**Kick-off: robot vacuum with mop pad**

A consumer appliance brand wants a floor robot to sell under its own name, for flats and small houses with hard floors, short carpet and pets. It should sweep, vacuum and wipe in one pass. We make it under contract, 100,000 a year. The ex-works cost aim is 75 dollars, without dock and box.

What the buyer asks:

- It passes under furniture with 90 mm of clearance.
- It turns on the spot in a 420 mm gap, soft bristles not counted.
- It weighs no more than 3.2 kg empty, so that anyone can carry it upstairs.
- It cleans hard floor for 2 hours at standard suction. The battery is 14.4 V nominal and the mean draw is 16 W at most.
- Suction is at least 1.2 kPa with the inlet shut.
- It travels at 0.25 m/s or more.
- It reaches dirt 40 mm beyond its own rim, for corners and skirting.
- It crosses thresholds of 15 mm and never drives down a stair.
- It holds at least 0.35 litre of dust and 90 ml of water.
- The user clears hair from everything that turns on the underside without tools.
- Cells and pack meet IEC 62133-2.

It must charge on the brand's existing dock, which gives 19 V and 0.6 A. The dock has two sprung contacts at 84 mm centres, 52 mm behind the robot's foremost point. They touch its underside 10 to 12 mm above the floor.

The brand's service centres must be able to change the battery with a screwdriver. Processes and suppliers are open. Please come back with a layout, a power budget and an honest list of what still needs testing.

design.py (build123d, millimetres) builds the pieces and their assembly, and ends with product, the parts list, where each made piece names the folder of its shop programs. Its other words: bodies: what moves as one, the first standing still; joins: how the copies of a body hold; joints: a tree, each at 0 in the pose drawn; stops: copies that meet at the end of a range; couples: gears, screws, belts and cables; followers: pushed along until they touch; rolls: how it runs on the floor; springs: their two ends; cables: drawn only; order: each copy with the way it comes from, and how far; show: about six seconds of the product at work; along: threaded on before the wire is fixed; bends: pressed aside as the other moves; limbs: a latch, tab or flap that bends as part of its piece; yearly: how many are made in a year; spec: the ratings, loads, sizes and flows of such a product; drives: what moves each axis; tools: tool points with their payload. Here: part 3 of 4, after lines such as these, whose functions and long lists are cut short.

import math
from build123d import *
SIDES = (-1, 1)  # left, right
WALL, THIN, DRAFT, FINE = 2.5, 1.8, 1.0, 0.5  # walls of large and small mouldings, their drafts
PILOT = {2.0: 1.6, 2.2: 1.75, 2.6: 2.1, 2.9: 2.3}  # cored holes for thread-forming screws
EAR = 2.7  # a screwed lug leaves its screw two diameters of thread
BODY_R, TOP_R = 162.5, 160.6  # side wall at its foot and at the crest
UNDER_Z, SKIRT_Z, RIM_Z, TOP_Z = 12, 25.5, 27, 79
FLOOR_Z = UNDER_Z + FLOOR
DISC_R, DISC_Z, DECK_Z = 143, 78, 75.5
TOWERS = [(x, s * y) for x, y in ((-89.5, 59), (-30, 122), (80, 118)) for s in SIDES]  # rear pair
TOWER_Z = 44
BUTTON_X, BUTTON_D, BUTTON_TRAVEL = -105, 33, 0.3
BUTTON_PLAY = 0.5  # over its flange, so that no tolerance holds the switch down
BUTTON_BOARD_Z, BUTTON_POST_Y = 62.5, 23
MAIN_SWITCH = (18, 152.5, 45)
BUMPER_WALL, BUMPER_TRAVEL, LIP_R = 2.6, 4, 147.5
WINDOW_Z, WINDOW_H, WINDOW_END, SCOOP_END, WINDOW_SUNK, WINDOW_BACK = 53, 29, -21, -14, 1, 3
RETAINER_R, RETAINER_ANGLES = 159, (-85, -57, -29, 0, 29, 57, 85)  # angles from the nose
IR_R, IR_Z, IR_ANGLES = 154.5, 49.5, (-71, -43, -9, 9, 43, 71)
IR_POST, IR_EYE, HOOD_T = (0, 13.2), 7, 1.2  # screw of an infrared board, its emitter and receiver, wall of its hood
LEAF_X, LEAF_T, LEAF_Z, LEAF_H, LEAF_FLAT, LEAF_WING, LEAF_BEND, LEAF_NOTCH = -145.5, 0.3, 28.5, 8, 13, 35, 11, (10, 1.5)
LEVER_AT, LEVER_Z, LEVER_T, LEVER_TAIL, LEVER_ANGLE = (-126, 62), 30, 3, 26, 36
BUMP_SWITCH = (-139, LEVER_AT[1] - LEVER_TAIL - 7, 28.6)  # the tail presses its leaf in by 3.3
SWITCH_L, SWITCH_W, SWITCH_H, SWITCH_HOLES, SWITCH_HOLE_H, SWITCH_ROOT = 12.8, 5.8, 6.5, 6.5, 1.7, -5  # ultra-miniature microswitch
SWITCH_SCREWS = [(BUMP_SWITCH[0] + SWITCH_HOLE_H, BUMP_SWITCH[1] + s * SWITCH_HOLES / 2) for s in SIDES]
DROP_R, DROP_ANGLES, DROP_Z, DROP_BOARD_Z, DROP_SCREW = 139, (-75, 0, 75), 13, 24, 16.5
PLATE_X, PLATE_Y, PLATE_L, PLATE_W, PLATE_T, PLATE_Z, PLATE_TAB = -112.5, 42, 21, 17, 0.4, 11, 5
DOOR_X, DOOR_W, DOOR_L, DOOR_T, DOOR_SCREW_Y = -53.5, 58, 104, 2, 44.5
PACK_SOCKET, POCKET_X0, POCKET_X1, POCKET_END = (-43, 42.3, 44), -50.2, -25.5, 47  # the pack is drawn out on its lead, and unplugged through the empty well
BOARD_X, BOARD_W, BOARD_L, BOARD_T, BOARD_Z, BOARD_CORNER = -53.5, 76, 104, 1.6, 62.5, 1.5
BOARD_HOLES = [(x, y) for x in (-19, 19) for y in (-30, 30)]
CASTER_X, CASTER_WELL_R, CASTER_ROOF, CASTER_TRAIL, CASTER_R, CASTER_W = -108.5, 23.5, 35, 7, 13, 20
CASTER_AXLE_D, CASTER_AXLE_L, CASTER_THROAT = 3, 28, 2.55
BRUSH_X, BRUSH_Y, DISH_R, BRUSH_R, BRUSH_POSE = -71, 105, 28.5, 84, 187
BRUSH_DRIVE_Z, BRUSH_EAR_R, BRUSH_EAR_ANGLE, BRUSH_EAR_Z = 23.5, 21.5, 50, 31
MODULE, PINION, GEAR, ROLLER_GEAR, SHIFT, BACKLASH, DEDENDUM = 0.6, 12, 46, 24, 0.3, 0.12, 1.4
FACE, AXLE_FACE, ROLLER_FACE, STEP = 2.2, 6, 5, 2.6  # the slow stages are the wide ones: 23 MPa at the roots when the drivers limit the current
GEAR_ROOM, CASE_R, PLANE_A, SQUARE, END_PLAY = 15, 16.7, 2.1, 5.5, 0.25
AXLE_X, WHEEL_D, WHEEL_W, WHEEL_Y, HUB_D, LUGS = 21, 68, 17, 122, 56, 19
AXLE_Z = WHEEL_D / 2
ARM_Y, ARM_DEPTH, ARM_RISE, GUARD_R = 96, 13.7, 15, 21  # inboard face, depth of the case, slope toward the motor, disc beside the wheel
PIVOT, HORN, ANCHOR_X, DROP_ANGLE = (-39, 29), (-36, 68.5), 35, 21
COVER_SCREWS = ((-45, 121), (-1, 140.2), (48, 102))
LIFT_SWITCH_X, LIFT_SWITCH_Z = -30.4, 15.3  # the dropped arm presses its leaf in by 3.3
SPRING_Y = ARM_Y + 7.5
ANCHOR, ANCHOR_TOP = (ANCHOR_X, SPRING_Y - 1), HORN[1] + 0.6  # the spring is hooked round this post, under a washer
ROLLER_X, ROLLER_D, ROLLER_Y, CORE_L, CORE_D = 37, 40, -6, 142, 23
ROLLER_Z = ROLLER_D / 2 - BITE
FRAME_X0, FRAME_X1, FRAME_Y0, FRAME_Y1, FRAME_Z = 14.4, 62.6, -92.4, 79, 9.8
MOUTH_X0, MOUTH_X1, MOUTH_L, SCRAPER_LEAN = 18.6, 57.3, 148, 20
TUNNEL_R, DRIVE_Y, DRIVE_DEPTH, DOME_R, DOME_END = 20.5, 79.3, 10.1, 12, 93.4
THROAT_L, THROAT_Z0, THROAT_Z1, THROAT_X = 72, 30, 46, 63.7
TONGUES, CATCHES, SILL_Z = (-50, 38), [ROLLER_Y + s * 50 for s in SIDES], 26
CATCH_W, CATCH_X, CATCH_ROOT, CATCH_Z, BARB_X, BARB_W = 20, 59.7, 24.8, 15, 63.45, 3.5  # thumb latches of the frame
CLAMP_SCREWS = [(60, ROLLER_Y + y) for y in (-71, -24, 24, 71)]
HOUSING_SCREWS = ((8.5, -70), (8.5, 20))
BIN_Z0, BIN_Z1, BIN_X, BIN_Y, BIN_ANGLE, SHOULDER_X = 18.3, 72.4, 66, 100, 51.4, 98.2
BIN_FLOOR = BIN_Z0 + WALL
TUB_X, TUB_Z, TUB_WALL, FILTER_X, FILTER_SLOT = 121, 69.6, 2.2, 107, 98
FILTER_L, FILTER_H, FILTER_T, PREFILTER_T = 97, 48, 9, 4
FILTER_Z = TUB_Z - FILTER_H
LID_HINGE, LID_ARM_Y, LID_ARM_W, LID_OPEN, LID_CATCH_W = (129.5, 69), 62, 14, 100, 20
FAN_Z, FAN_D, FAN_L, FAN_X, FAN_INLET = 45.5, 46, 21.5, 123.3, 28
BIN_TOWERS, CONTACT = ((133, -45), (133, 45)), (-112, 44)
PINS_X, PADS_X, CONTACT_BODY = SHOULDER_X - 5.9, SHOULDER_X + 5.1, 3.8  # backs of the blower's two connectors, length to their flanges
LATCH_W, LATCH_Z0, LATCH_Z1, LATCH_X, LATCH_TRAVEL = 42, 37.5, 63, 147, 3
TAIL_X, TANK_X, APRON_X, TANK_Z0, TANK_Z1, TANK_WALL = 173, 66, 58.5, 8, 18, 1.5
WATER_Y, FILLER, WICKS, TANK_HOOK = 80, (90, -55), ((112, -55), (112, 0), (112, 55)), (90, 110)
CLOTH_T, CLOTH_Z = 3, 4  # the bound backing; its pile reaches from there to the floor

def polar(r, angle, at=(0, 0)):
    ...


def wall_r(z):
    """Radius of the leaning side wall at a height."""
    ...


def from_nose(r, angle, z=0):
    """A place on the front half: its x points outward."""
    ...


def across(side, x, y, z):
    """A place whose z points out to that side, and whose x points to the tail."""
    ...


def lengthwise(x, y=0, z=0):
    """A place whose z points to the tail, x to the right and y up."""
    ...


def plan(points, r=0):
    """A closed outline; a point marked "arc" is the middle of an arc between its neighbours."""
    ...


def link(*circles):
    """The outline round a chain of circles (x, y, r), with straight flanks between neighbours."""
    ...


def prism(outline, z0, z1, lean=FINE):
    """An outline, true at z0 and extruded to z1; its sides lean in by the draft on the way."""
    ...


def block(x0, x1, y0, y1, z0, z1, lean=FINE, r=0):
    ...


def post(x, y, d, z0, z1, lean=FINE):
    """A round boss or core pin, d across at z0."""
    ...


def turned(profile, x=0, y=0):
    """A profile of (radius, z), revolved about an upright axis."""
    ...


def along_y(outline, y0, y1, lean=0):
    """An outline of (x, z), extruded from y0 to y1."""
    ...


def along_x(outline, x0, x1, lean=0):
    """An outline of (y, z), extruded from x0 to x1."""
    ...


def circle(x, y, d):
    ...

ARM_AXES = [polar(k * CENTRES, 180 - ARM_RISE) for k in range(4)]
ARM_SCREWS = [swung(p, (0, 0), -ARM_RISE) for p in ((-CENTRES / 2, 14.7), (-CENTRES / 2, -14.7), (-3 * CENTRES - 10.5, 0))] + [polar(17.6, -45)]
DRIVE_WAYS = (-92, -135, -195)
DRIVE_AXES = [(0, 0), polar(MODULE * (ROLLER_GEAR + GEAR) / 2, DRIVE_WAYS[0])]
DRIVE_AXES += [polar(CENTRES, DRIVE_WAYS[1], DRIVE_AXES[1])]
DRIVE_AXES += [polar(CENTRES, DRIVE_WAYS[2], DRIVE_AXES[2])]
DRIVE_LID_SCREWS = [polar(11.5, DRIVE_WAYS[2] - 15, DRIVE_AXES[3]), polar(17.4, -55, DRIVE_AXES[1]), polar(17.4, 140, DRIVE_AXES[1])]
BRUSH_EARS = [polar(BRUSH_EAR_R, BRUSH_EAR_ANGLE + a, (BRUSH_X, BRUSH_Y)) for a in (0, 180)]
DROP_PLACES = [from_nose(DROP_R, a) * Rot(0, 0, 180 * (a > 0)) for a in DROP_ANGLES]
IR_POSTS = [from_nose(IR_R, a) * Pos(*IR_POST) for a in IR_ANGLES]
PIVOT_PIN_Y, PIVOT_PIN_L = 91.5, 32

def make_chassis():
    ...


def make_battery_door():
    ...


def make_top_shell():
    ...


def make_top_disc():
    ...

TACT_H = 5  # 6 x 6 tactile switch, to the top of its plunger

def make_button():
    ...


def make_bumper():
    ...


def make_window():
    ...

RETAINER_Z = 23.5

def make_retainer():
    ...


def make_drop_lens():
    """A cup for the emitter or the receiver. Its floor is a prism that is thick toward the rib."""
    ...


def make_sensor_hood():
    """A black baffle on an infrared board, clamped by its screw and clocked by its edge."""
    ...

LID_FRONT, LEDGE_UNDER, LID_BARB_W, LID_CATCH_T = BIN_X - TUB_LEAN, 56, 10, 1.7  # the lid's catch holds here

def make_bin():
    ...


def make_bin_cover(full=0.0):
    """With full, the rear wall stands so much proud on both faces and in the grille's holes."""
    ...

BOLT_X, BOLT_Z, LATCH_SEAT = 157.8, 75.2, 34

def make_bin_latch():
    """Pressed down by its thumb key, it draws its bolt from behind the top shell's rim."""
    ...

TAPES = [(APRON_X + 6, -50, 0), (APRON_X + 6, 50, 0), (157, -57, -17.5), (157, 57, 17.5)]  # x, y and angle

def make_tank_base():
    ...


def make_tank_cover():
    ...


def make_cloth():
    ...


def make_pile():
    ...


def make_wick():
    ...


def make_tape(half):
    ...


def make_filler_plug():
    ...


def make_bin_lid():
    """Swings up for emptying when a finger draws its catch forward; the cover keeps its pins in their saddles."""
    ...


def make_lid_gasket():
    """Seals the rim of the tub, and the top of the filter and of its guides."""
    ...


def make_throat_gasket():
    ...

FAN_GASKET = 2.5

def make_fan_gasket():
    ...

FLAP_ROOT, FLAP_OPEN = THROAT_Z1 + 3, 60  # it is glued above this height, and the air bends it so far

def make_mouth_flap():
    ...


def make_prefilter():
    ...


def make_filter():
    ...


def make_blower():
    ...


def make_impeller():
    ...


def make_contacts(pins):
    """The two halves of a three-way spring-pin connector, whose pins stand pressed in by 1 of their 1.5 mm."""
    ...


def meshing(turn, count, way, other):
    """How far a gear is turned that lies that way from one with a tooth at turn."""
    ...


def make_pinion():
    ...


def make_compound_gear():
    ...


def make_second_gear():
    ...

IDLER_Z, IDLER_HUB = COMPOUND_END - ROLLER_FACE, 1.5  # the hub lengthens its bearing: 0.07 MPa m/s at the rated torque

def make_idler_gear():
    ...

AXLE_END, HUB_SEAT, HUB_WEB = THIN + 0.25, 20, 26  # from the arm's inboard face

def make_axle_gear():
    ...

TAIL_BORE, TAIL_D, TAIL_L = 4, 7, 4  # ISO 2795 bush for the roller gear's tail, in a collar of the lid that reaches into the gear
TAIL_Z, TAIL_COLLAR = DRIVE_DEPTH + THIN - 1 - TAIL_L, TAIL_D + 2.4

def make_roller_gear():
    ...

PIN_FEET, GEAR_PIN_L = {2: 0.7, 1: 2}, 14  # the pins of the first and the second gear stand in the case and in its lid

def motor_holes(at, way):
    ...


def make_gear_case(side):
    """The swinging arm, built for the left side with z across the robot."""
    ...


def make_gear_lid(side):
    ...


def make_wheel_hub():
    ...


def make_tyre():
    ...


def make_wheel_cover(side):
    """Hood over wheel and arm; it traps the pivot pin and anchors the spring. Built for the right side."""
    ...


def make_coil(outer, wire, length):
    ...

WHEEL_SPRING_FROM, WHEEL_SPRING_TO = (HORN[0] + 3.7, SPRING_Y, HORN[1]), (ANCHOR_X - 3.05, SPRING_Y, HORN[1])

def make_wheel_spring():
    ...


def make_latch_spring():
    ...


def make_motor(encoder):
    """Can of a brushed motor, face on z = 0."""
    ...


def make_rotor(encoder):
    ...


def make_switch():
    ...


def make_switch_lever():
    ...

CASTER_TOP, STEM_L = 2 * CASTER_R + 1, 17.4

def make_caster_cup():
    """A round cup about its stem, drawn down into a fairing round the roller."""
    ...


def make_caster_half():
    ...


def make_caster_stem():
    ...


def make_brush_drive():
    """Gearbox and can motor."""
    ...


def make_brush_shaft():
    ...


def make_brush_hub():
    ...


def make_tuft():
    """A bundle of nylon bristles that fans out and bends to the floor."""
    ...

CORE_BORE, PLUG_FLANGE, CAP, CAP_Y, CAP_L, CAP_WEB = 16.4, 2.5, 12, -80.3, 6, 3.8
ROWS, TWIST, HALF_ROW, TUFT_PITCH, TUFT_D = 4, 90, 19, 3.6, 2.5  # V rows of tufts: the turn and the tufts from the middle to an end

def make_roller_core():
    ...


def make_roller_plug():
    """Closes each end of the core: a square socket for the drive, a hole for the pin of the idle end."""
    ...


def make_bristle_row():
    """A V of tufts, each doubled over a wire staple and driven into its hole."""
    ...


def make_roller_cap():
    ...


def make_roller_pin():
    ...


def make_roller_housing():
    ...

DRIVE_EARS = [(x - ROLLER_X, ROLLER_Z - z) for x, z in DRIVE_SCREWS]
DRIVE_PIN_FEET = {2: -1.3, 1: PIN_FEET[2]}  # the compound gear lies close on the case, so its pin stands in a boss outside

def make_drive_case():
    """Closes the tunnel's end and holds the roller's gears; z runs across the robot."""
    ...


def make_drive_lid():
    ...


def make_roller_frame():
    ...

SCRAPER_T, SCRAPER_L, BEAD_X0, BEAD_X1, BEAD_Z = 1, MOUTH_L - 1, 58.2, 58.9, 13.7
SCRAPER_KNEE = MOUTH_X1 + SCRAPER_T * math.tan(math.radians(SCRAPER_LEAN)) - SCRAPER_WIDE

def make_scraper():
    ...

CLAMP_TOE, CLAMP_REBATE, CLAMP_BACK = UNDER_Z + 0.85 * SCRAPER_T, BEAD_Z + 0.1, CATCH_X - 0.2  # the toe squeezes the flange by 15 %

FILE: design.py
def make_scraper_clamp():
    """Screwed to the frame, it stands before the scraper's bead and completes the tunnel's rear wall."""
    top, y0, y1 = ROLLER_Z - 0.05, ROLLER_Y - MOUTH_L / 2, ROLLER_Y + MOUTH_L / 2
    section = plan([(SCRAPER_KNEE, CLAMP_TOE), (BEAD_X0 - 0.1, CLAMP_TOE), (BEAD_X0 - 0.05, CLAMP_REBATE), (CLAMP_BACK, CLAMP_REBATE), (CLAMP_BACK - 0.1, top),
                    (ROLLER_X + TUNNEL_R, top), (ROLLER_X + TUNNEL_R - 0.2, 15.5)])
    with BuildPart() as part:
        add(along_y(section, y0 - 1, y1 + 1) & block(0, 70, y0, y1, CLAMP_TOE, 20, DRAFT))
        add([block(BEAD_X1 + 0.1, x + 2.3, y - 2.5, y + 2.5, CLAMP_REBATE, z, DRAFT) for x, y in CLAMP_SCREWS for z in (UNDER_Z, top)])
        add([*(block(BEAD_X1, x + 1.1, y - 1.1, y + 1.1, CLAMP_REBATE, 11, -DRAFT) for x, y in CLAMP_SCREWS),
             *(post(x, y, PILOT[2.0] + 0.1, CLAMP_REBATE, top + 1, DRAFT) for x, y in CLAMP_SCREWS)], mode=Mode.SUBTRACT)
    return part.part


# ---------------------------------------------------------------- bumper mechanism, contacts, boards
LEAF_RADIUS, PLATE_RADIUS, TAB_FOLD = 3, 0.4, 3
LEVER_TIP = polar(wall_r(LEVER_Z + LEVER_T) - BUMPER_WALL - 3.1, 180 - LEVER_ANGLE)


def make_bumper_spring():
    """Its wings press the bumper forward; x runs along the strip, z toward the nose."""
    with BuildPart() as part:
        with BuildSketch(Plane.XZ):
            with BuildLine():
                knee = (LEAF_FLAT + (LEAF_RADIUS + LEAF_T / 2) * math.tan(math.radians(LEAF_BEND / 2)), LEAF_T / 2)
                tip = polar(LEAF_WING, LEAF_BEND, knee)
                FilletPolyline((-tip[0], tip[1]), (-knee[0], knee[1]), knee, tip, radius=LEAF_RADIUS + LEAF_T / 2)
            trace(line_width=LEAF_T)
        extrude(amount=LEAF_H, dir=(0, 1, 0))
        add(block(-LEAF_NOTCH[0] / 2, LEAF_NOTCH[0] / 2, -1, LEAF_NOTCH[1], -1, 1, 0), mode=Mode.SUBTRACT)
    return part.part


def make_bump_lever():
    tip = (LEVER_TIP[0] - LEVER_AT[0], LEVER_TIP[1] - LEVER_AT[1])
    with BuildPart() as part:
        add(prism(link((0, -LEVER_TAIL, 2.5), (0, 0, 4.5), (*tip, 3)), 0, LEVER_T))
        add(post(0, 0, 4.6, -1, 4, 0), mode=Mode.SUBTRACT)
    return part.part


def charging_plate(folded):
    """The plate with its two tabs, which are folded over inside the chassis."""
    y, top, mid = PLATE_L / 2 + PLATE_RADIUS + PLATE_T / 2, FLOOR_Z - PLATE_Z + PLATE_T / 2, -PLATE_T / 2
    tab = [(y, top), (y - TAB_FOLD, top)] if folded else [(y, top + TAB_FOLD - (2 - math.pi / 2) * (PLATE_RADIUS + PLATE_T / 2))]
    with BuildPart() as part:
        with BuildSketch(Plane.YZ):
            with BuildLine():
                FilletPolyline(*((-u, z) for u, z in tab[::-1]), (-y, mid), (y, mid), *tab, radius=PLATE_RADIUS + PLATE_T / 2)
            trace(line_width=PLATE_T)
        extrude(amount=PLATE_TAB / 2, both=True)
        add(block(-PLATE_W / 2, PLATE_W / 2, -PLATE_L / 2, PLATE_L / 2, -PLATE_T, 0, 0, 1))
    return part.part


def make_charging_plate():
    return charging_plate(True)


def board(x0, x1, y0, y1, holes, d):
    with BuildPart() as part:
        add(block(x0, x1, y0, y1, 0, BOARD_T, 0, BOARD_CORNER))
        add([post(x, y, d, -1, 3, 0) for x, y in holes], mode=Mode.SUBTRACT)
    return part.part


# Outline (x0, x1, y0, y1), holes and their size
MAIN_BOARD = (-BOARD_W / 2, BOARD_W / 2, -BOARD_L / 2, BOARD_L / 2, BOARD_HOLES, 2.7)
BUTTON_BOARD = (-11, 11, -27, 27, [(0, s * BUTTON_POST_Y) for s in SIDES], 2.4)
IR_BOARD = (-14, 3, -16.5, 16.5, [IR_POST], 2.4)
DROP_BOARD = (-4.5, 4.5, -DROP_SCREW - 3, 13.5, [(0, -DROP_SCREW)], 2.4)
# Sockets of the main board as (ways, place along their edge), and the places of the small boards' sockets
SIDE_SOCKETS = {"dock": (2, -25.5), "bump": (2, -18), "brush": (2, -10.5), "drop": (3, -2), "power": (2, 8), "lift": (2, 17), "wheel": (6, 28)}
LEAD_Y = 12
FRONT_SOCKETS = {"left bumper": (9, -42), "nose drop": (3, -28.5), "button": (4, 27.5), "right bumper": (9, 42)}
REAR_SOCKETS = {"blower": (3, -32), "battery": (3, LEAD_Y), "roller": (2, 30)}
IR_SOCKET, DROP_SOCKET, BUTTON_SOCKET, DROP_EYE, PEG_IN = (-11, 6.6), (0, -10.6), (-6.5, 12), 5.2, 4.4


def make_main_board():
    with BuildPart() as part:
        add(board(*MAIN_BOARD))
        pegs = ((BOARD_W / 2 - PEG_IN, REAR_SOCKETS["battery"][1]), (SIDE_SOCKETS["power"][1], BOARD_L / 2 - PEG_IN))
        add([post(x, y, 3, -1, 3, 0) for x, y in pegs], mode=Mode.SUBTRACT)  # for the two Micro-Fit sockets
    return part.part


def make_button_board():
    return board(*BUTTON_BOARD)


def make_infrared_board():
    return board(*IR_BOARD)


def make_drop_board():
    return board(*DROP_BOARD)


# ---------------------------------------------------------------- bought parts
PACK_Z = UNDER_Z + DOOR_T + 1


def make_battery():
    with BuildPart() as part:  # four 18650 cells and their protection board in a sleeve
        add([along_y(circle(x, z, 19), -34, 34) for x in (-11, 7.4) for z in (9.5, 27.9)] + [block(-11, 7.4, -34, 34, 2, 35.4, 0), block(-18.5, 20.5, -34, 34, 9.5, 27.9, 0)])
    return part.part


def make_battery_pad():
    with BuildPart() as part:
        add(block(-15, 12, -28, 28, 0, 1.5, 0, 2))
    return part.part


def spring_ears(body, reach, root):
    """The two ears with which a panel part snaps into its cut-out."""
    return [along_y(plan([(s * (body - 0.7), root), (s * body, root), (s * reach, -2.7), (s * (reach - 0.7), -2.7)]), -1.5, 1.5) for s in SIDES]

def make_pack_socket():
    with BuildPart() as part:
        add([block(-5, 5, -3.5, 3.5, -12, 5, 0), block(-6, 6, -3.5, 3.5, -2.5, 0, 0), block(-7, 7, -3.5, 3.5, 0, 1.2, 0), *spring_ears(5, 6.7, -11),
             along_x(plan([(-3.5, -12), (-3.5, -10.5), (-4.2, -10.5)]), -1.5, 1.5)])
        add([block(x - 1.3, x + 1.3, -1.3, 1.3, -13, -5, 0) for x in (-3, 0, 3)], mode=Mode.SUBTRACT)
    return part.part


PLUG_END = -19.5


def make_pack_plug():
    """On the pack's lead; its thumb latch faces the well."""
    latch = plan([(-2.2, -14.5), (-4.3, -14.5), (-4.3, -10.45), (-3.6, -10.45), (-4.3, -9), (-5.2, -9), (-5.2, -19), (-4.3, -19), (-4.3, -15.4), (-2.2, -15.4)])
    with BuildPart() as part:
        add([block(-4.9, 4.9, -2.2, 2.2, PLUG_END, -12, 0), *(block(x - 1.25, x + 1.25, -1.25, 1.25, -12, -5.2, 0) for x in (-3, 0, 3)), along_x(latch, -1.7, 1.7)])
    return part.part


def make_rocker():
    with BuildPart() as part:
        add([block(-5.4, 5.4, -4.3, 4.3, -11, 0, 0), block(-6.65, 6.65, -4.3, 4.3, -2.5, 0, 0), *spring_ears(5.4, 7.35, -10), block(-7.5, 7.5, -5.2, 5.2, 0, 1.5, 0), along_y(plan([(-5.5, 1), (5.5, 1), (5.5, 4.6), (0, 2.8), (-5.5, 2.6)]), -3.4, 3.4),
             *(block(x - 0.3, x + 0.3, -1.8, 1.8, -14, -11, 0) for x in (-4, 0))])
    return part.part


def make_tact_body():
    with BuildPart() as part:
        add(block(-3, 3, -3, 3, 0, 3.5, 0))
        add(post(0, 0, 3.56, 2 - BUTTON_TRAVEL, 4, 0), mode=Mode.SUBTRACT)
    return part.part


def make_pin(d, length):
    with BuildPart() as part:
        add(post(0, 0, d, 0, length, 0))
        chamfer(part.edges().filter_by(GeomType.CIRCLE), d / 10)
    return part.part


def make_ring(inside, outside, length):
    return make_coil(outside, (outside - inside) / 2, length)


def make_e_clip():
    with BuildPart() as part:
        add(make_ring(3.2, 7, 0.6))
        add(prism(plan([(0, -1.4), (4, -2.2), (4, 2.2), (0, 1.4)]), -1, 1, 0), mode=Mode.SUBTRACT)
    return part.part


def make_screw(d, length, head, high, tip, sunk=False):
    """A cross-recessed screw; a pan head stands on z = 0, a countersunk one ends there."""
    crown = [(d / 2, -high), (head / 2, -0.1), (head / 2, 0), (0, 0)] if sunk else [(d / 2, 0), (head / 2, 0), (head / 2, 0.55 * high), (head / 3, high), (0, high)]
    top = 0 if sunk else high
    with BuildPart() as part:
        add(turned([(0, -length), (max(d / 2 - tip / 2, 0.2), -length), (d / 2, tip - length), *crown]))
        add([Rot(0, 0, a) * along_y(plan([(-0.27 * head, top + 0.1), (0, top - 0.8 * high), (0.27 * head, top + 0.1)]), -d / 10, d / 10) for a in (0, 90)], mode=Mode.SUBTRACT)
    return part.part


def make_tapping(d, length):
    return make_screw(d, length, round(1.9 * d, 1), 0.83 * d, 0.8 * d)


# ---------------------------------------------------------------- where things sit
UP = Rot(180, 0, 0)  # a screw that is driven from below
ARM_TURNS, DRIVE_TURNS = [0], [0]  # how each gear is turned so that its teeth mesh
for _way, (_count, _other) in zip(DRIVE_WAYS, ((ROLLER_GEAR, GEAR), (GEAR, PINION), (GEAR, PINION))):
    ARM_TURNS.append(meshing(ARM_TURNS[-1], GEAR, 180 - ARM_RISE, PINION))
    DRIVE_TURNS.append(meshing(DRIVE_TURNS[-1], _count, _way, _other))
DRIVE = across(1, ROLLER_X, DRIVE_Y, ROLLER_Z)
ROLLER = across(-1, ROLLER_X, ROLLER_Y, ROLLER_Z) * Rot(0, 0, -100)
BOARD_TOP = BOARD_Z + BOARD_T


def in_arm(side, at=(0, 0), z=0, turn=0):
    return across(side, AXLE_X, side * ARM_Y, AXLE_Z) * Pos(at[0], -side * at[1], z) * Rot(0, 0, -side * turn)


def in_drive(at=(0, 0), z=0, turn=0):
    return DRIVE * Pos(*at, z) * Rot(0, 0, turn)


def at_wheel(side):
    return across(side, AXLE_X, side * WHEEL_Y, AXLE_Z)


def at_brush(side, z=0, turn=BRUSH_POSE):
    return Pos(BRUSH_X, side * BRUSH_Y, z) * Rot(0, 0, side * turn)


SWITCH_PLACES = [Pos(LIFT_SWITCH_X, s * SPRING_Y, LIFT_SWITCH_Z) for s in SIDES]
SWITCH_PLACES += [lengthwise(BUMP_SWITCH[0], s * BUMP_SWITCH[1], BUMP_SWITCH[2] + SWITCH_W / 2) * Rot(0, 0, 90 - 90 * s) for s in SIDES]
FLAP = Pos(BIN_X + TUB_WALL, 0, BIN_FLOOR) * Rot(0, -FINE, 0) * lengthwise(0, 0, -BIN_FLOOR)
LEAF = Plane(origin=(LEAF_X, 0, LEAF_Z), x_dir=(0, -1, 0), z_dir=(-1, 0, 0)).location

if __name__ == "__main__":
    pinion, compound, second_gear, axle_gear, hub, tyre = make_pinion(), make_compound_gear(), make_second_gear(), make_axle_gear(), make_wheel_hub(), make_tyre()
    wheel_motor, wheel_rotor, bush = make_motor(True), make_rotor(True), make_ring(8, 11, 6)
    long_pin, short_pin, pivot_pin, wheel_spring = make_pin(2, GEAR_PIN_L), make_pin(2, 12), make_pin(4, PIVOT_PIN_L), make_wheel_spring()
    brush_drive, brush_shaft, brush_hub, tuft = make_brush_drive(), make_brush_shaft(), make_brush_hub(), make_tuft()
    plug, bristles, caster_half = make_roller_plug(), make_bristle_row(), make_caster_half()
    switch, switch_lever, lever, washer = make_switch(), make_switch_lever(), make_bump_lever(), make_ring(2.7, 6, 0.5)
    lens, drop_board, infrared_board, hood, plate = make_drop_lens(), make_drop_board(), make_infrared_board(), make_sensor_hood(), make_charging_plate()
    wick, hook_tape, loop_tape, hood_screw = make_wick(), make_tape(1), make_tape(0), make_tapping(2.2, 9.5)
    shell_screw, screw, board_screw, switch_screw = make_tapping(2.9, 9.5), make_tapping(2.6, 8), make_tapping(2.2, 6.5), make_tapping(2, 10)
    sunk_screw, motor_screw = make_screw(2, 8, 3.8, 1, 1.2, True), make_screw(2.5, 5, 5, 2.1, 0.3)
    assembly = Compound(children=[
        Pos() * make_chassis(),  # Chassis-1
        Pos() * make_top_shell(),  # Top shell-1
        Pos() * make_top_disc(),  # Top disc-1
        *[Pos(x, y, TOWER_Z - WALL) * UP * shell_screw for x, y in TOWERS],  # Shell screw
        Pos(BUTTON_X, 0, 0) * make_button(),  # Button-1
        Pos(BUTTON_X, 0, BUTTON_BOARD_Z) * make_button_board(),  # Button board-1
        Pos(BUTTON_X, 0, BUTTON_BOARD_Z + BOARD_T) * make_tact_body(),  # Start switch-1
        Pos(BUTTON_X, 0, BUTTON_BOARD_Z + BOARD_T + 2) * make_pin(3.5, TACT_H - 2),  # Start switch plunger-1
        *[Pos(BUTTON_X, s * BUTTON_POST_Y, BUTTON_BOARD_Z) * UP * board_screw for s in SIDES],  # Button board screw
        Pos(BOARD_X, 0, BOARD_Z) * make_main_board(),  # Main board-1
        *[Pos(BOARD_X + x, y, BOARD_TOP) * screw for x, y in BOARD_HOLES],  # Main board screw
        across(1, *MAIN_SWITCH) * make_rocker(),  # Main switch-1
        Pos(DOOR_X, 0, PACK_Z) * make_battery(),  # Battery-1
        Pos(*PACK_SOCKET) * make_pack_socket(),  # Battery socket-1
        Pos(*PACK_SOCKET) * make_pack_plug(),  # Battery plug-1
        Pos(DOOR_X, 0, PACK_Z + 37.4) * make_battery_pad(),  # Battery pad-1
        Pos(DOOR_X, 0, UNDER_Z) * make_battery_door(),  # Battery door-1
        *[Pos(DOOR_X, s * DOOR_SCREW_Y, UNDER_Z) * UP * sunk_screw for s in SIDES],  # Door screw
        *[Pos(PLATE_X, s * PLATE_Y, PLATE_Z) * plate for s in SIDES],  # Charging plate
        *[at * Pos(0, 0, DROP_Z) * Rot(0, 0, a) * lens for at in DROP_PLACES for a in (0, 180)],  # Drop lens
        *[at * Pos(0, 0, DROP_BOARD_Z + BOARD_T) * Rot(0, 180, 0) * drop_board for at in DROP_PLACES],  # Drop board
        *[at * Pos(0, -DROP_SCREW, DROP_BOARD_Z + BOARD_T) * board_screw for at in DROP_PLACES],  # Drop board screw
        Pos() * make_bumper(),  # Bumper-1
        Pos() * make_window(),  # Bumper window-1
        Pos() * make_retainer(),  # Bumper retainer-1
        *[from_nose(RETAINER_R, a, RETAINER_Z) * UP * sunk_screw for a in RETAINER_ANGLES],  # Retainer screw
        *[from_nose(IR_R, a, IR_Z) * infrared_board for a in IR_ANGLES],  # Infrared board
        *[from_nose(IR_R, a, IR_Z + BOARD_T) * hood for a in IR_ANGLES],  # Sensor hood
        *[at * Pos(0, 0, IR_Z) * UP * hood_screw for at in IR_POSTS],  # Infrared board screw
        LEAF * make_bumper_spring(),  # Bumper spring-1
        *[Pos(LEVER_AT[0], s * LEVER_AT[1], LEVER_Z + LEVER_T * (s < 0)) * Rot(90 - 90 * s, 0, 0) * lever for s in SIDES],  # Bump lever
        *[Pos(LEVER_AT[0], s * LEVER_AT[1], LEVER_Z + LEVER_T + 0.2) * washer for s in SIDES],  # Lever washer
        *[Pos(LEVER_AT[0], s * LEVER_AT[1], LEVER_Z + LEVER_T + 0.7) * board_screw for s in SIDES],  # Lever screw
        *[at * switch for at in SWITCH_PLACES],  # Microswitch
        *[at * switch_lever for at in SWITCH_PLACES],  # Microswitch leaf
        *[Pos(x, s * y, BUMP_SWITCH[2] + SWITCH_W) * switch_screw for s in SIDES for x, y in SWITCH_SCREWS],  # Switch screw
        in_arm(-1) * make_gear_case(-1),  # Left gear case-1
        in_arm(1) * make_gear_case(1),  # Right gear case-1
        in_arm(-1) * make_gear_lid(-1),  # Left gear lid-1
        in_arm(1) * make_gear_lid(1),  # Right gear lid-1
        *[in_arm(s, at, ARM_DEPTH + THIN) * sunk_screw for s in SIDES for at in ARM_SCREWS],  # Gear lid screw
        *[in_arm(s, ARM_AXES[3], 0, -ARM_RISE) * wheel_motor for s in SIDES],  # Wheel motor
        *[in_arm(s, ARM_AXES[3]) * wheel_rotor for s in SIDES],  # Wheel motor rotor
        *[in_arm(s, at, THIN) * motor_screw for s in SIDES for at in motor_holes(ARM_AXES[3], -ARM_RISE)],  # Motor screw
        *[in_arm(s, ARM_AXES[3], PLANE_A - 0.3, ARM_TURNS[3]) * pinion for s in SIDES],  # Pinion
        *[in_arm(s, ARM_AXES[2], PLANE_A, ARM_TURNS[2]) * compound for s in SIDES],  # Compound gear
        *[in_arm(s, ARM_AXES[1], PLANE_A + STEP, ARM_TURNS[1]) * second_gear for s in SIDES],  # Second gear
        *[in_arm(s, ARM_AXES[k], z) * long_pin for s in SIDES for k, z in PIN_FEET.items()],  # Gear pin
        *[in_arm(s) * axle_gear for s in SIDES],  # Axle gear
        *[in_arm(s, z=HUB_SEAT - 6.5) * bush for s in SIDES],  # Bush
        *[at_wheel(s) * hub for s in SIDES],  # Wheel hub
        *[at_wheel(s) * tyre for s in SIDES],  # Tyre
        *[in_arm(s, z=HUB_WEB + 2) * screw for s in SIDES],  # Wheel screw
        *[across(s, PIVOT[0], s * PIVOT_PIN_Y, PIVOT[1]) * pivot_pin for s in SIDES],  # Pivot pin
        Pos() * make_wheel_cover(-1),  # Left wheel cover-1
        Pos() * make_wheel_cover(1),  # Right wheel cover-1
        *[Pos(x, s * y, PIVOT[1] + EAR) * screw for s in SIDES for x, y in COVER_SCREWS],  # Wheel cover screw
        *[lengthwise(WHEEL_SPRING_FROM[0], s * SPRING_Y, HORN[1]) * wheel_spring for s in SIDES],  # Wheel spring
        *[Pos(ANCHOR_X, s * ANCHOR[1], ANCHOR_TOP) * washer for s in SIDES],  # Anchor washer
        *[Pos(ANCHOR_X, s * ANCHOR[1], ANCHOR_TOP + 0.5) * board_screw for s in SIDES],  # Anchor screw
        Pos(CASTER_X, 0, 0) * make_caster_cup(),  # Caster cup-1
        Pos(CASTER_X, 0, CASTER_TOP) * make_caster_stem(),  # Caster stem-1
        Pos(CASTER_X, 0, CASTER_TOP + STEM_L - 1.28) * make_e_clip(),  # Caster clip-1
        across(1, CASTER_X - CASTER_TRAIL, -CASTER_AXLE_L / 2, CASTER_R) * make_pin(CASTER_AXLE_D, CASTER_AXLE_L),  # Caster axle-1
        *[across(s, CASTER_X - CASTER_TRAIL, 0, CASTER_R) * caster_half for s in SIDES],  # Caster half
        *[at_brush(s, BRUSH_DRIVE_Z, BRUSH_EAR_ANGLE) * brush_drive for s in SIDES],  # Brush gearmotor
        *[at_brush(s) * brush_shaft for s in SIDES],  # Brush gearmotor shaft
        *[Pos(x, s * y, BRUSH_EAR_Z + 2) * screw for s in SIDES for x, y in BRUSH_EARS],  # Gearmotor screw
        *[at_brush(s) * brush_hub for s in SIDES],  # Brush hub
        *[at_brush(s) * Rot(0, 0, 120 * k) * tuft for s in SIDES for k in range(3)],  # Tuft
        Pos() * make_roller_housing(),  # Roller housing-1
        *[Pos(x, y, ROLLER_Z + EAR) * screw for x, y in HOUSING_SCREWS],  # Housing screw
        lengthwise(THROAT_X) * make_throat_gasket(),  # Throat gasket-1
        DRIVE * make_drive_case(),  # Drive case-1
        *[in_drive(at, THIN) * screw for at in DRIVE_EARS],  # Drive case screw
        DRIVE * make_drive_lid(),  # Drive lid-1
        *[in_drive(at, DRIVE_DEPTH + THIN) * sunk_screw for at in DRIVE_LID_SCREWS],  # Drive lid screw
        in_drive(DRIVE_AXES[3], 0, DRIVE_WAYS[2]) * make_motor(False),  # Roller motor-1
        in_drive(DRIVE_AXES[3]) * make_rotor(False),  # Roller motor rotor-1
        *[in_drive(at, THIN) * motor_screw for at in motor_holes(DRIVE_AXES[3], DRIVE_WAYS[2])],  # Motor screw
        in_drive(DRIVE_AXES[3], PLANE_A - 0.3, DRIVE_TURNS[3]) * pinion,  # Pinion-3
        in_drive(DRIVE_AXES[2], PLANE_A, DRIVE_TURNS[2]) * compound,  # Compound gear-3
        in_drive(DRIVE_AXES[1], IDLER_Z, DRIVE_TURNS[1]) * make_idler_gear(),  # Idler gear-1
        in_drive(DRIVE_AXES[2], DRIVE_PIN_FEET[2]) * long_pin,  # Gear pin-5
        in_drive(DRIVE_AXES[1], DRIVE_PIN_FEET[1]) * short_pin,  # Drive pin-1
        DRIVE * make_roller_gear(),  # Roller gear-1
        in_drive(z=-8.5) * bush,  # Bush-3
        in_drive(z=TAIL_Z) * make_ring(TAIL_BORE, TAIL_D, TAIL_L),  # Tail bush-1
        ROLLER * make_roller_core(),  # Roller core-1
        *[across(s, ROLLER_X, ROLLER_Y + s * CORE_L / 2, ROLLER_Z) * plug for s in SIDES],  # Roller plug
        *[ROLLER * Rot(0, 0, 360 * k / ROWS) * bristles for k in range(ROWS)],  # Bristle row
        across(-1, ROLLER_X, CAP_Y - CAP_WEB - 0.15, ROLLER_Z) * make_roller_pin(),  # Roller pin-1
        across(-1, ROLLER_X, CAP_Y, ROLLER_Z) * make_roller_cap(),  # Roller cap-1
        Pos() * make_roller_frame(),  # Roller frame-1
        across(-1, 0, ROLLER_Y, 0) * make_scraper(),  # Scraper-1
        Pos() * make_scraper_clamp(),  # Scraper clamp-1
        *[Pos(x, y, FRAME_Z) * UP * sunk_screw for x, y in CLAMP_SCREWS],  # Clamp screw
        lengthwise(PINS_X, *CONTACT) * make_contacts(True),  # Blower contact pins-1
        lengthwise(PADS_X, *CONTACT) * Rot(0, 180, 0) * make_contacts(False),  # Blower contact pads-1
        Pos() * make_bin(),  # Bin-1
        Pos() * make_bin_cover(),  # Bin cover-1
        *[Pos(x, y, TOWER_Z - WALL) * UP * screw for x, y in BIN_TOWERS],  # Bin screw
        Pos() * make_bin_lid(),  # Bin lid-1
        Pos(0, 0, TUB_Z) * make_lid_gasket(),  # Lid gasket-1
        FLAP * make_mouth_flap(),  # Mouth flap-1
        lengthwise(FILTER_X - PREFILTER_T, 0, FILTER_Z) * make_prefilter(),  # Foam prefilter-1
        lengthwise(FILTER_X, 0, FILTER_Z) * make_filter(),  # Pleated filter-1
        lengthwise(FAN_X - FAN_GASKET, 0, FAN_Z) * make_fan_gasket(),  # Fan gasket-1
        lengthwise(FAN_X, 0, FAN_Z) * make_blower(),  # Blower-1
        lengthwise(FAN_X, 0, FAN_Z) * make_impeller(),  # Blower impeller-1
        Pos() * make_bin_latch(),  # Bin latch-1
        Pos(LATCH_X + 1, 0, BIN_FLOOR) * make_latch_spring(),  # Latch spring-1
        Pos() * make_tank_cover(),  # Tank cover-1
        Pos() * make_tank_base(),  # Tank base-1
        Pos(*FILLER, TANK_Z1 - 1.6) * make_filler_plug(),  # Filler plug-1
        *[Pos(x, y, CLOTH_Z + CLOTH_T) * wick for x, y in WICKS],  # Wick
        *[Pos(x, y, CLOTH_Z + CLOTH_T) * Rot(0, 0, a) * hook_tape for x, y, a in TAPES],  # Hook tape
        *[Pos(x, y, CLOTH_Z + CLOTH_T) * Rot(0, 0, a) * loop_tape for x, y, a in TAPES],  # Loop tape
        Pos() * make_cloth(),  # Mop cloth-1
        Pos() * make_pile(),  # Mop pile-1
    ])


# ---------------------------------------------------------------- the product
BLACK, MATT, GREY, WHITE, BLUE = "#1c1c1e plastic", "#2e2e30 plastic", "#c6c6cc plastic", "#ecebe4 plastic", "#0f86b0 translucent plastic"
HOUSING, POM, MICROSWITCH, TAPE = "PC-ABS", "acetal (POM)", "microswitch with leaf lever and side leads, 30 V 0.1 A", "hook-and-loop tape 8 x 40"
WHEEL_MOTOR_NAME, ROLLER_MOTOR_NAME = "DC motor 385, 12 V 3 W, 5600 rpm, with knurled shaft and Hall encoder", "DC motor 385, 14.4 V 8 W, 7700 rpm, with knurled shaft"
GEARMOTOR_NAME, BLOWER_NAME = "DC gear motor 40:1, 12 V 1 W, 180 rpm, with necked square shaft", "brushless blower motor 46 mm, 14.4 V 10 W, 24000 rpm, with driver"
TACT_NAME = "tactile switch 6 x 6 x 5, 12 V 50 mA"
SUNK_SCREW = {"bought": "countersunk thread-forming screw 2 x 8", "material": "steel", "finish": "blackened steel", "grams": 0.2,
              "threads": [{"male": True, "d": 2, "pitch": -0.8, "from": [0, 0, -1], "to": [0, 0, -8]}]}
MOTOR_THREADS = [{"male": False, "d": 2.5, "pitch": 0.45, "from": [x, y, 0], "to": [x, y, -4]} for x, y in motor_holes((0, 0), 0)]
HANDS = (("left", "Left", -1, 1), ("right", "Right", 1, 2))  # joint name, piece name, side, number of its copies
ABOVE, BELOW, AHEAD, ASTERN = [0, 0, 1], [0, 0, -1], [-1, 0, 0], [1, 0, 0]


def made(name, material, finish, **more):
    return {name: {"folder": name.lower().replace(" ", "_"), "material": material, "finish": finish, **more}}


def bought(name, kind, material, finish, grams, **more):
    return {name: {"bought": kind, "material": material, "finish": finish, "grams": grams, **more}}


def copies(name, last, first=1):
    return [f"{name}-{k}" for k in range(first, last + 1)]


def put(names, way, travel=40, **more):
    return {"put": [names] if isinstance(names, str) else names, "from": way, "travel": travel, **more}


def spot(place):
    return [round(v, 3) for v in place.position]


def hinge(name, on, at, axis, **more):
    return {"name": name, "type": "hinge", "on": on, "moves": name, "at": list(at), "axis": axis, **more}


def slide(name, on, at, axis, travel, **more):
    return {"name": name, "type": "slide", "on": on, "moves": name, "at": list(at), "axis": axis, "range": [0, travel], **more}


def mesh(follows, drive, ratio, *between):
    return {"follows": follows, "drive": drive, "ratio": -ratio, "between": list(between)}


pieces = {
    **made("Chassis", HOUSING, BLACK), **made("Top shell", HOUSING, MATT), **made("Top disc", HOUSING, MATT), **made("Button", "PC", "#2e2e30 translucent plastic"),
    **made("Battery door", HOUSING, BLACK), **made("Bumper", HOUSING, MATT), **made("Bumper window", "PC", "#050506 gloss plastic"),
    **made("Bumper retainer", HOUSING, BLACK), **made("Drop lens", "PC", "#8a8a90 translucent plastic"), **made("Sensor hood", "ABS", BLACK), **made("Bump lever", POM, BLACK),
    **made("Bumper spring", "stainless spring steel 301", "stainless steel", flexible=True), **made("Charging plate", "brass C260", "nickel", set=True),
    **made("Main board", "FR4", "green plastic"), **made("Button board", "FR4", "green plastic"), **made("Infrared board", "FR4", "black plastic"), **made("Drop board", "FR4", "green plastic"),
    **made("Left gear case", HOUSING, BLACK), **made("Right gear case", HOUSING, BLACK), **made("Left gear lid", HOUSING, BLACK), **made("Right gear lid", HOUSING, BLACK),
    **made("Left wheel cover", HOUSING, BLACK), **made("Right wheel cover", HOUSING, BLACK), **made("Wheel hub", HOUSING, BLACK), **made("Tyre", "TPE", "black rubber"),
    **made("Pinion", "PA6", WHITE), **made("Compound gear", POM, WHITE), **made("Second gear", POM, WHITE),
    **made("Axle gear", "PA6", WHITE), **made("Idler gear", "PA6", WHITE), **made("Roller gear", POM, WHITE),
    **made("Wheel spring", "stainless steel 304", "stainless steel"), **made("Latch spring", "stainless steel 304", "stainless steel"),
    **made("Caster cup", POM, BLACK), **made("Caster half", "ABS", BLACK), **made("Caster stem", "cold-heading steel C10C", "zinc steel"), **made("Brush hub", "PA6", "#a8a8ae plastic"),
    **made("Roller housing", HOUSING, BLACK), **made("Drive case", HOUSING, BLACK), **made("Drive lid", HOUSING, BLACK), **made("Roller frame", "ABS", GREY),
    **made("Roller core", "ABS", "#23288c plastic"), **made("Roller plug", "ABS", GREY), **made("Roller cap", POM, BLACK), **made("Scraper", "rubber NR", "grey rubber"), **made("Scraper clamp", "ABS", BLACK),
    **made("Bin", HOUSING, BLACK), **made("Bin cover", HOUSING, MATT), **made("Bin lid", HOUSING, BLACK), **made("Bin latch", HOUSING, MATT), **made("Mouth flap", "rubber NR", "black rubber"),
    **made("Throat gasket", "foam", "black foam"), **made("Lid gasket", "foam", "black foam"), **made("Fan gasket", "foam", "black foam"), **made("Foam prefilter", "foam", "black foam"),
    **made("Battery pad", "foam", "black foam"), **made("Tank cover", "PC", BLUE), **made("Tank base", "PC", BLUE), **made("Filler plug", "silicone", "#1287b8 rubber"),
    **made("Wick", "felt", "white felt"), **made("Mop cloth", "fabric", "#a6cbe8 fabric"), **made("Mop pile", "fabric", "#a6cbe8 fabric"),
    **bought("Battery", "lithium-ion pack 4S1P 18650, 14.4 V 2.2 Ah, with protection board and thermistor", "steel", "#2a62c4 plastic", 200),
    **bought("Wheel motor", WHEEL_MOTOR_NAME, "steel", "zinc steel", 78, threads=MOTOR_THREADS), **bought("Wheel motor rotor", WHEEL_MOTOR_NAME, "steel", "steel", 3),
    **bought("Roller motor", ROLLER_MOTOR_NAME, "steel", "zinc steel", 73, threads=MOTOR_THREADS), **bought("Roller motor rotor", ROLLER_MOTOR_NAME, "steel", "steel", 2),
    **bought("Brush gearmotor", GEARMOTOR_NAME, "steel", WHITE, 62),
    **bought("Brush gearmotor shaft", GEARMOTOR_NAME, "steel", "steel", 4.5),
    **bought("Blower", BLOWER_NAME, "PBT-GF30", BLACK, 115), **bought("Blower impeller", BLOWER_NAME, "PBT-GF30", WHITE, 15),
    **bought("Blower contact pins", "spring-pin connector, 3-way, 24 V 2 A", "brass", "brass", 1), **bought("Blower contact pads", "pad connector, 3-way, 24 V 2 A", "brass", "brass", 1),
    **bought("Pleated filter", f"pleated HEPA filter cassette {FILTER_L} x {FILTER_H} x {FILTER_T}", "PET", "white plastic", 14),
    **bought("Battery socket", "Micro-Fit panel connector, 3-way, 5 A", "PA6", BLACK, 1.5), **bought("Battery plug", "Micro-Fit cable connector, 3-way, 5 A", "PA6", BLACK, 1),
    **bought("Main switch", "miniature rocker switch KCD11, 250 V 3 A", "PA6", BLACK, 3),
    **bought("Start switch", TACT_NAME, "PA6", BLACK, 0.2), **bought("Start switch plunger", TACT_NAME, "PA6", BLACK, 0.1),
    **bought("Microswitch", MICROSWITCH, "PBT-GF30", BLACK, 0.6), **bought("Microswitch leaf", MICROSWITCH, "stainless spring steel 301", "stainless steel", 0.1, flexible=True),
    **bought("Bush", "sintered bronze bush 8 x 11 x 6", "sintered bronze", "bronze", 2),
    **bought("Tail bush", f"sintered bronze bush {TAIL_BORE} x {TAIL_D} x {TAIL_L}", "sintered bronze", "bronze", 0.7),
    **bought("Tuft", "tuft of nylon bristles, 0.2 mm", "PA6", "white plastic", 0.5, flexible=True),
    **bought("Bristle row", f"tufts of nylon bristles, 0.15 mm, with wire staples, trimmed to {ROLLER_D} mm over the roller", "PA6", "#2b2b2b plastic", 2, flexible=True),
    **bought("Hook tape", TAPE, "PA6", "white fabric", 0.2), **bought("Loop tape", TAPE, "fabric", "white fabric", 0.2),
    "Gear pin": {"bought": "ISO2338 2x14"}, "Drive pin": {"bought": "ISO2338 2x12"}, "Pivot pin": {"bought": "ISO2338 4x32"},
    "Caster axle": {"bought": "ISO2338 3x28", "material": "stainless steel 303", "finish": "stainless steel"},
    **bought("Roller pin", "round-head grooved pin ISO 8746 3 x 20", "stainless steel 303", "stainless steel", 1.3),
    "Caster clip": {"bought": "DIN6799 3.2"}, "Lever washer": {"bought": "ISO7089 M2.5"}, "Anchor washer": {"bought": "ISO7089 M2.5"}, "Switch screw": {"bought": "TAPPING 2x10"},
    # Motor screws are bought with a thread-locking patch, which their name leaves out
    "Shell screw": {"bought": "TAPPING 2.9x9.5", "finish": "blackened steel"}, "Motor screw": {"bought": "ISO7045 M2.5x5"},
    **{f"{name} screw": {"bought": "TAPPING 2.6x8"} for name in ("Main board", "Wheel", "Wheel cover", "Gearmotor", "Housing", "Drive case", "Bin")},
    **{f"{name} screw": {"bought": "TAPPING 2.2x6.5"} for name in ("Button board", "Drop board", "Lever", "Anchor")}, "Infrared board screw": {"bought": "TAPPING 2.2x9.5"},
    **{f"{name} screw": SUNK_SCREW for name in ("Door", "Retainer", "Gear lid", "Drive lid", "Clamp")},
}

bodies = {
    "chassis": ["Chassis-1"],
    "bumper": ["Bumper-1", "Bumper window-1", "Bumper retainer-1", *copies("Retainer screw", 7), *copies("Infrared board", 6), *copies("Sensor hood", 6), *copies("Infrared board screw", 6)],
    "button": ["Button-1", "Start switch plunger-1"],
    "caster swivel": ["Caster cup-1", "Caster stem-1", "Caster clip-1", "Caster axle-1"],
    "caster roll": copies("Caster half", 2),
    "roller": ["Roller core-1", "Roller gear-1", "Roller pin-1", *copies("Roller plug", 2), *copies("Bristle row", ROWS)],
    "roller idler": ["Idler gear-1"], "roller first gear": ["Compound gear-3"], "roller rotor": ["Roller motor rotor-1", "Pinion-3"],
    "bin": ["Bin-1", "Bin cover-1", "Mouth flap-1", "Foam prefilter-1", "Pleated filter-1", "Fan gasket-1", "Blower-1", "Blower contact pads-1", "Latch spring-1", *copies("Bin screw", 2)],
    "impeller": ["Blower impeller-1"], "bin latch": ["Bin latch-1"], "bin lid": ["Bin lid-1", "Lid gasket-1"],
}
ACROSS = [0, -1, 0]  # about this axis a wheel rolls toward the nose, and the roller sweeps toward its scraper
BIN_OUT, LID_CATCH_OPEN, CATCH_OPEN = 110, 4.2, 5.5

joints = [
    # The bumper's slots flare, so a slanting bump also shifts it sideways and trips one switch only; the joint is its straight stroke
    slide("bumper", "chassis", (-BODY_R, 0, WINDOW_Z), ASTERN, BUMPER_TRAVEL),
    slide("button", "chassis", (BUTTON_X, 0, DISC_Z), BELOW, BUTTON_TRAVEL, range=[-BUTTON_PLAY, BUTTON_TRAVEL]),
    hinge("caster swivel", "chassis", (CASTER_X, 0, CASTER_ROOF), ABOVE),
    hinge("caster roll", "caster swivel", (CASTER_X - CASTER_TRAIL, 0, CASTER_R), ACROSS),
    *(hinge(name, "chassis", spot(in_drive(at, PLANE_A + 1)), ACROSS) for name, at in zip(("roller", "roller idler", "roller first gear", "roller rotor"), DRIVE_AXES)),
    slide("bin", "chassis", (BIN_X, 0, BIN_FLOOR), ASTERN, BIN_OUT, comes_out=True, after={"bin latch": LATCH_TRAVEL}),
    slide("bin latch", "bin", (LATCH_X, 0, LATCH_SEAT), BELOW, LATCH_TRAVEL),
    hinge("bin lid", "bin", (LID_HINGE[0], 0, LID_HINGE[1]), [0, 1, 0], range=[0, LID_OPEN], holds_by=["Bin lid-1", "Bin-1"],
          after={"bin latch": LATCH_TRAVEL, "bin": BIN_OUT, "lid catch": LID_CATCH_OPEN}),
    hinge("impeller", "bin", (FAN_X + FAN_L / 2, 0, FAN_Z), ASTERN),
]
couples = [mesh("roller idler", "roller", ROLLER_GEAR / GEAR, "Idler gear-1", "Roller gear-1"),
           mesh("roller first gear", "roller idler", GEAR / PINION, "Compound gear-3", "Idler gear-1"),
           mesh("roller rotor", "roller first gear", GEAR / PINION, "Pinion-3", "Compound gear-3")]
drives = [{"joint": "roller", "by": ["Roller motor-1", "Roller motor rotor-1"], "rated": 0.06, "peak": 0.2, "speed": 6000},
          {"joint": "impeller", "by": ["Blower-1", "Blower impeller-1"], "rated": 0.003, "peak": 0.008, "speed": 144000}]
stops = [
    {"joint": "bumper", "at": 0, "between": ["Bumper retainer-1", "Chassis-1"]}, {"joint": "bumper", "at": BUMPER_TRAVEL, "between": ["Bumper-1", "Chassis-1"]},
    {"joint": "bin lid", "at": 0, "between": ["Lid gasket-1", "Bin-1"]}, {"joint": "bin lid", "at": LID_OPEN, "between": ["Bin lid-1", "Bin cover-1"]},
    {"joint": "button", "at": -BUTTON_PLAY, "between": ["Button-1", "Top shell-1"]}, {"joint": "button", "at": BUTTON_TRAVEL, "between": ["Start switch plunger-1", "Start switch-1"]},
    {"joint": "bin", "at": 0, "between": ["Bin-1", "Chassis-1"]}, *({"joint": "bin latch", "at": at, "between": ["Bin latch-1", "Bin cover-1"]} for at in (0, LATCH_TRAVEL))]
springs = [{"copy": "Latch spring-1", "from": ["bin", [LATCH_X + 1, 0, BIN_FLOOR]], "to": ["bin latch", [LATCH_X + 1, 0, LATCH_SEAT]]}]
bends, followers = [["Bumper spring-1", "Bumper-1"]], []
limbs = [{"name": "flap", "of": "Mouth flap-1", "box": [[-BIN_Y, 0, -1], [BIN_Y, FLAP_ROOT, 2]], "at": spot(FLAP * Pos(ROLLER_Y, FLAP_ROOT, 0.5)), "axis": ACROSS, "range": [0, FLAP_OPEN]},
         {"name": "lid catch", "of": "Bin lid-1", "box": [[LID_FRONT - 6, -LID_CATCH_W, 45], [BIN_X + 1, LID_CATCH_W, BIN_Z1 - THIN - 0.1]],
          "at": [LID_FRONT - LID_CATCH_T / 2, 0, BIN_Z1 - THIN], "axis": [0, 1, 0], "range": [0, LID_CATCH_OPEN]},
         *({"name": f"{hand} frame latch", "of": "Roller frame-1", "box": [[CATCH_X + 0.05, y - CATCH_W / 2 - 0.5, FRAME_Z - 1], [BARB_X + 1, y + CATCH_W / 2 + 0.5, CATCH_ROOT - 0.1]],
            "at": [CATCH_X + 0.65, y, CATCH_ROOT], "axis": [0, 1, 0], "range": [0, CATCH_OPEN]} for hand, y in zip(("left", "right"), CATCHES))]
for k, place in enumerate(SWITCH_PLACES, 1):  # each leaf is hinged and sprung inside its switch
    bodies[f"leaf {k}"] = [f"Microswitch leaf-{k}"]
    joints.append(hinge(f"leaf {k}", "chassis", spot(place * Pos(SWITCH_ROOT, 0, SWITCH_H)), spot(Rot(place.orientation) * Pos(0, 1, 0)), range=[0, 18]))
joins = [
    ["Top disc-1", "Top shell-1", "glue"], ["Bumper window-1", "Bumper-1", "glue"], ["Start switch-1", "Button board-1", "solder"], ["Main switch-1", "Chassis-1", "snap"], ["Battery socket-1", "Chassis-1", "snap"],
    ["Battery pad-1", "Battery-1", "glue"], ["Caster stem-1", "Caster cup-1", "press"], ["Caster axle-1", "Caster cup-1", "snap"], ["Caster half-1", "Caster half-2", "weld"],
    ["Caster clip-1", "Caster stem-1", "snap"], ["Throat gasket-1", "Roller housing-1", "glue"], ["Bush-3", "Drive case-1", "press"], ["Pinion-3", "Roller motor rotor-1", "press"],
    ["Roller pin-1", "Roller plug-1", "press"], ["Roller frame-1", "Chassis-1", "snap"], ["Battery plug-1", "Battery socket-1", "snap"],
    ["Tail bush-1", "Drive lid-1", "press"], *([name, "Drive case-1", "press"] for name in ("Gear pin-5", "Drive pin-1")),
    *([name, "Chassis-1", "glue"] for name in copies("Microswitch", 2)), ["Blower contact pins-1", "Chassis-1", "press"],
    *([name, "Roller core-1", "glue"] for name in copies("Roller plug", 2)), *([name, "Roller core-1", "press"] for name in copies("Bristle row", ROWS)),
    *([name, "Chassis-1", "crimp"] for name in copies("Charging plate", 2)),  # two tabs, folded over the floor, hold each plate
    ["Blower contact pads-1", "Bin-1", "press"], ["Lid gasket-1", "Bin lid-1", "glue"], ["Mouth flap-1", "Bin-1", "glue"], ["Fan gasket-1", "Blower-1", "glue"],
    ["Tank cover-1", "Tank base-1", "weld"], ["Tank cover-1", "Chassis-1", "snap"], ["Filler plug-1", "Tank cover-1", "press"], ["Mop pile-1", "Mop cloth-1", "sew"],
    *([name, "Tank base-1", "press"] for name in copies("Wick", 3)), *([name, "Tank base-1", "glue"] for name in copies("Hook tape", 4)),
    *([name, "Mop cloth-1", "sew"] for name in copies("Loop tape", 4)),
]
modules = []
for hand, Hand, s, n in HANDS:
    case, lid, cover, out, inward = f"{Hand} gear case-1", f"{Hand} gear lid-1", f"{Hand} wheel cover-1", [0, s, 0], [0, -s, 0]
    first, second = f"Compound gear-{n}", f"Second gear-{n}"
    pins, motor_screws, lid_screws, tufts = copies("Gear pin", 2 * n, 2 * n - 1), copies("Motor screw", 2 * n, 2 * n - 1), copies("Gear lid screw", 4 * n, 4 * n - 3), copies("Tuft", 3 * n, 3 * n - 2)
    arm, train = f"{hand} arm", [f"{hand} {name}" for name in ("wheel", "second gear", "first gear", "rotor")]
    gears = [f"Axle gear-{n}", second, first, f"Pinion-{n}"]
    bodies |= {arm: [case, lid, f"Wheel motor-{n}", f"Bush-{n}", *pins, *motor_screws, *lid_screws], train[0]: [f"{name}-{n}" for name in ("Tyre", "Wheel hub", "Axle gear", "Wheel screw")],
               train[1]: [second], train[2]: [first], train[3]: [f"Wheel motor rotor-{n}", f"Pinion-{n}"], f"{hand} bump lever": [f"Bump lever-{n}"],
               f"{hand} brush": [f"Brush hub-{n}", f"Brush gearmotor shaft-{n}", *tufts]}
    joints += [hinge(arm, "chassis", (PIVOT[0], s * SPRING_Y, PIVOT[1]), [0, 1, 0], range=[0, DROP_ANGLE], lifted=True),
               *(hinge(name, arm, spot(in_arm(s, at, PLANE_A + STEP)), ACROSS) for name, at in zip(train, ARM_AXES)),
               hinge(f"{hand} brush", "chassis", (BRUSH_X, s * BRUSH_Y, BRUSH_DRIVE_Z), [0, 0, s]),
               hinge(f"{hand} bump lever", "chassis", (LEVER_AT[0], s * LEVER_AT[1], LEVER_Z + 1), [0, 0, -s], range=[0, 9])]
    couples += [mesh(train[k + 1], train[k], GEAR / PINION, gears[k + 1], gears[k]) for k in range(3)]
    drives += [{"joint": train[0], "by": [f"Wheel motor-{n}", f"Wheel motor rotor-{n}"], "rated": 0.15, "peak": 0.4, "speed": 480},
               {"joint": f"{hand} brush", "by": [f"Brush gearmotor-{n}", f"Brush gearmotor shaft-{n}"], "rated": 0.03, "peak": 0.08, "speed": 1080}]
    stops += [{"joint": arm, "at": 0, "between": [case, cover]}, {"joint": arm, "at": DROP_ANGLE, "between": [case, "Chassis-1"]}]
    springs += [{"copy": f"Wheel spring-{n}", "from": [arm, [WHEEL_SPRING_FROM[0], s * SPRING_Y, HORN[1]]], "to": ["chassis", [WHEEL_SPRING_TO[0], s * SPRING_Y, HORN[1]]]}]
    followers += [{"joint": f"{hand} bump lever", "between": [f"Bump lever-{n}", "Bumper-1"], "toward": -1}]
    followers += [{"joint": f"leaf {k}", "between": [f"Microswitch leaf-{k}", presser], "toward": -1} for k, presser in ((n, case), (n + 2, f"Bump lever-{n}"))]
    springs += [{"copy": f"Microswitch leaf-{n + 2}", "from": ["chassis", spot(SWITCH_PLACES[n + 1] * Pos(-5.5, 0, SWITCH_H))],
                 "to": [f"{hand} bump lever", spot(SWITCH_PLACES[n + 1] * Pos(7, 0, SWITCH_H + 4))]}]
    joins += [[f"Pinion-{n}", f"Wheel motor rotor-{n}", "press"], [f"Bush-{n}", lid, "press"], [f"Tyre-{n}", f"Wheel hub-{n}", "press"],
              *([pin, case, "press"] for pin in pins), *([name, f"Brush hub-{n}", "weld"] for name in tufts), [f"Brush hub-{n}", f"Brush gearmotor shaft-{n}", "snap"]]
    modules += [
        {"group": f"{hand} lid", "steps": [{"put": [lid]}, put(f"Bush-{n}", out)]},
        {"group": f"{hand} tyre and hub", "steps": [{"put": [f"Wheel hub-{n}"]}, put(f"Tyre-{n}", out)]},
        {"group": f"{hand} module", "steps": [
            {"put": [case]}, put(pins, out), put([f"Wheel motor-{n}", f"Wheel motor rotor-{n}"], inward), put(motor_screws, out), *(put(gear, out) for gear in gears[::-1]),
            put(f"@{hand} lid", out), put(lid_screws, out), put(f"@{hand} tyre and hub", out), put(f"Wheel screw-{n}", out), put(f"Pivot pin-{n}", inward)]},
        put(f"@{hand} module", ABOVE, 90), put(cover, ABOVE, 70), put(copies("Wheel cover screw", 3 * n, 3 * n - 2), ABOVE, 60),
        *(put(f"{name}-{n}", ABOVE) for name in ("Wheel spring", "Anchor washer", "Anchor screw"))]

order = [
    {"put": ["Chassis-1"]}, put(copies("Charging plate", 2), BELOW), put(copies("Drop lens", 6), ABOVE, 70), put(copies("Drop board", 3), ABOVE, 60), put(copies("Drop board screw", 3), ABOVE, 60),
    *(put([f"Microswitch-{k}", f"Microswitch leaf-{k}"], ABOVE, 70) for k in range(1, 5)), put(copies("Switch screw", 4), ABOVE, 60),
    put("Main switch-1", [0, 1, 0]), put("Battery socket-1", ABOVE, 60), put("Blower contact pins-1", ASTERN),
    {"group": "caster roller", "steps": [{"put": ["Caster half-1"]}, put("Caster half-2", [0, 1, 0]), put("Caster axle-1", [0, 1, 0])]},
    {"group": "caster", "steps": [{"put": ["Caster cup-1"]}, put("Caster stem-1", BELOW, 50), put("@caster roller", BELOW)]},
    put("@caster", BELOW, 50), {"put": ["Caster clip-1"], "path": [[-8, 0, 0], [0, 0, 40]]},
    *(put([f"Brush gearmotor-{n}", f"Brush gearmotor shaft-{n}"], ABOVE, 70) for n in (1, 2)), put(copies("Gearmotor screw", 4), ABOVE, 50),
    {"group": "roller lid", "steps": [{"put": ["Drive lid-1"]}, put("Tail bush-1", [0, -1, 0])]},
    {"group": "roller module", "steps": [
        {"put": ["Drive case-1"]}, put("Bush-3", [0, -1, 0]), put(["Gear pin-5", "Drive pin-1"], [0, 1, 0]), put(["Roller motor-1", "Roller motor rotor-1"], [0, -1, 0]), put(copies("Motor screw", 6, 5), [0, 1, 0]),
        *(put(gear, [0, 1, 0]) for gear in ("Pinion-3", "Compound gear-3", "Idler gear-1", "Roller gear-1", "@roller lid")), put(copies("Drive lid screw", 3), [0, 1, 0]),
        {"put": ["Roller housing-1"], "path": [[0, -18, 0], [0, 0, -8], [60, 0, 0]]}, put(copies("Drive case screw", 2), [0, 1, 0]), put("Throat gasket-1", ASTERN)]},
    put("@roller module", ABOVE, 80), put(copies("Housing screw", 2), ABOVE, 60),
    *modules,
    put("Bumper spring-1", ABOVE, 50), put(copies("Bump lever", 2), ABOVE, 50), put(copies("Lever washer", 2), ABOVE, 50), put(copies("Lever screw", 2), ABOVE, 50),
    put("Main board-1", ABOVE), put(copies("Main board screw", 4), ABOVE),
    {"group": "fan", "steps": [{"put": ["Blower-1", "Blower impeller-1"]}, put("Fan gasket-1", AHEAD)]},
    {"group": "rear cover", "steps": [{"put": ["Bin cover-1"]}, {"put": ["Bin latch-1"], "path": [[-3.8, 0, 0], [0, 0, -60]]}]},
    {"group": "tub lid", "steps": [{"put": ["Bin lid-1"]}, put("Lid gasket-1", BELOW)]},
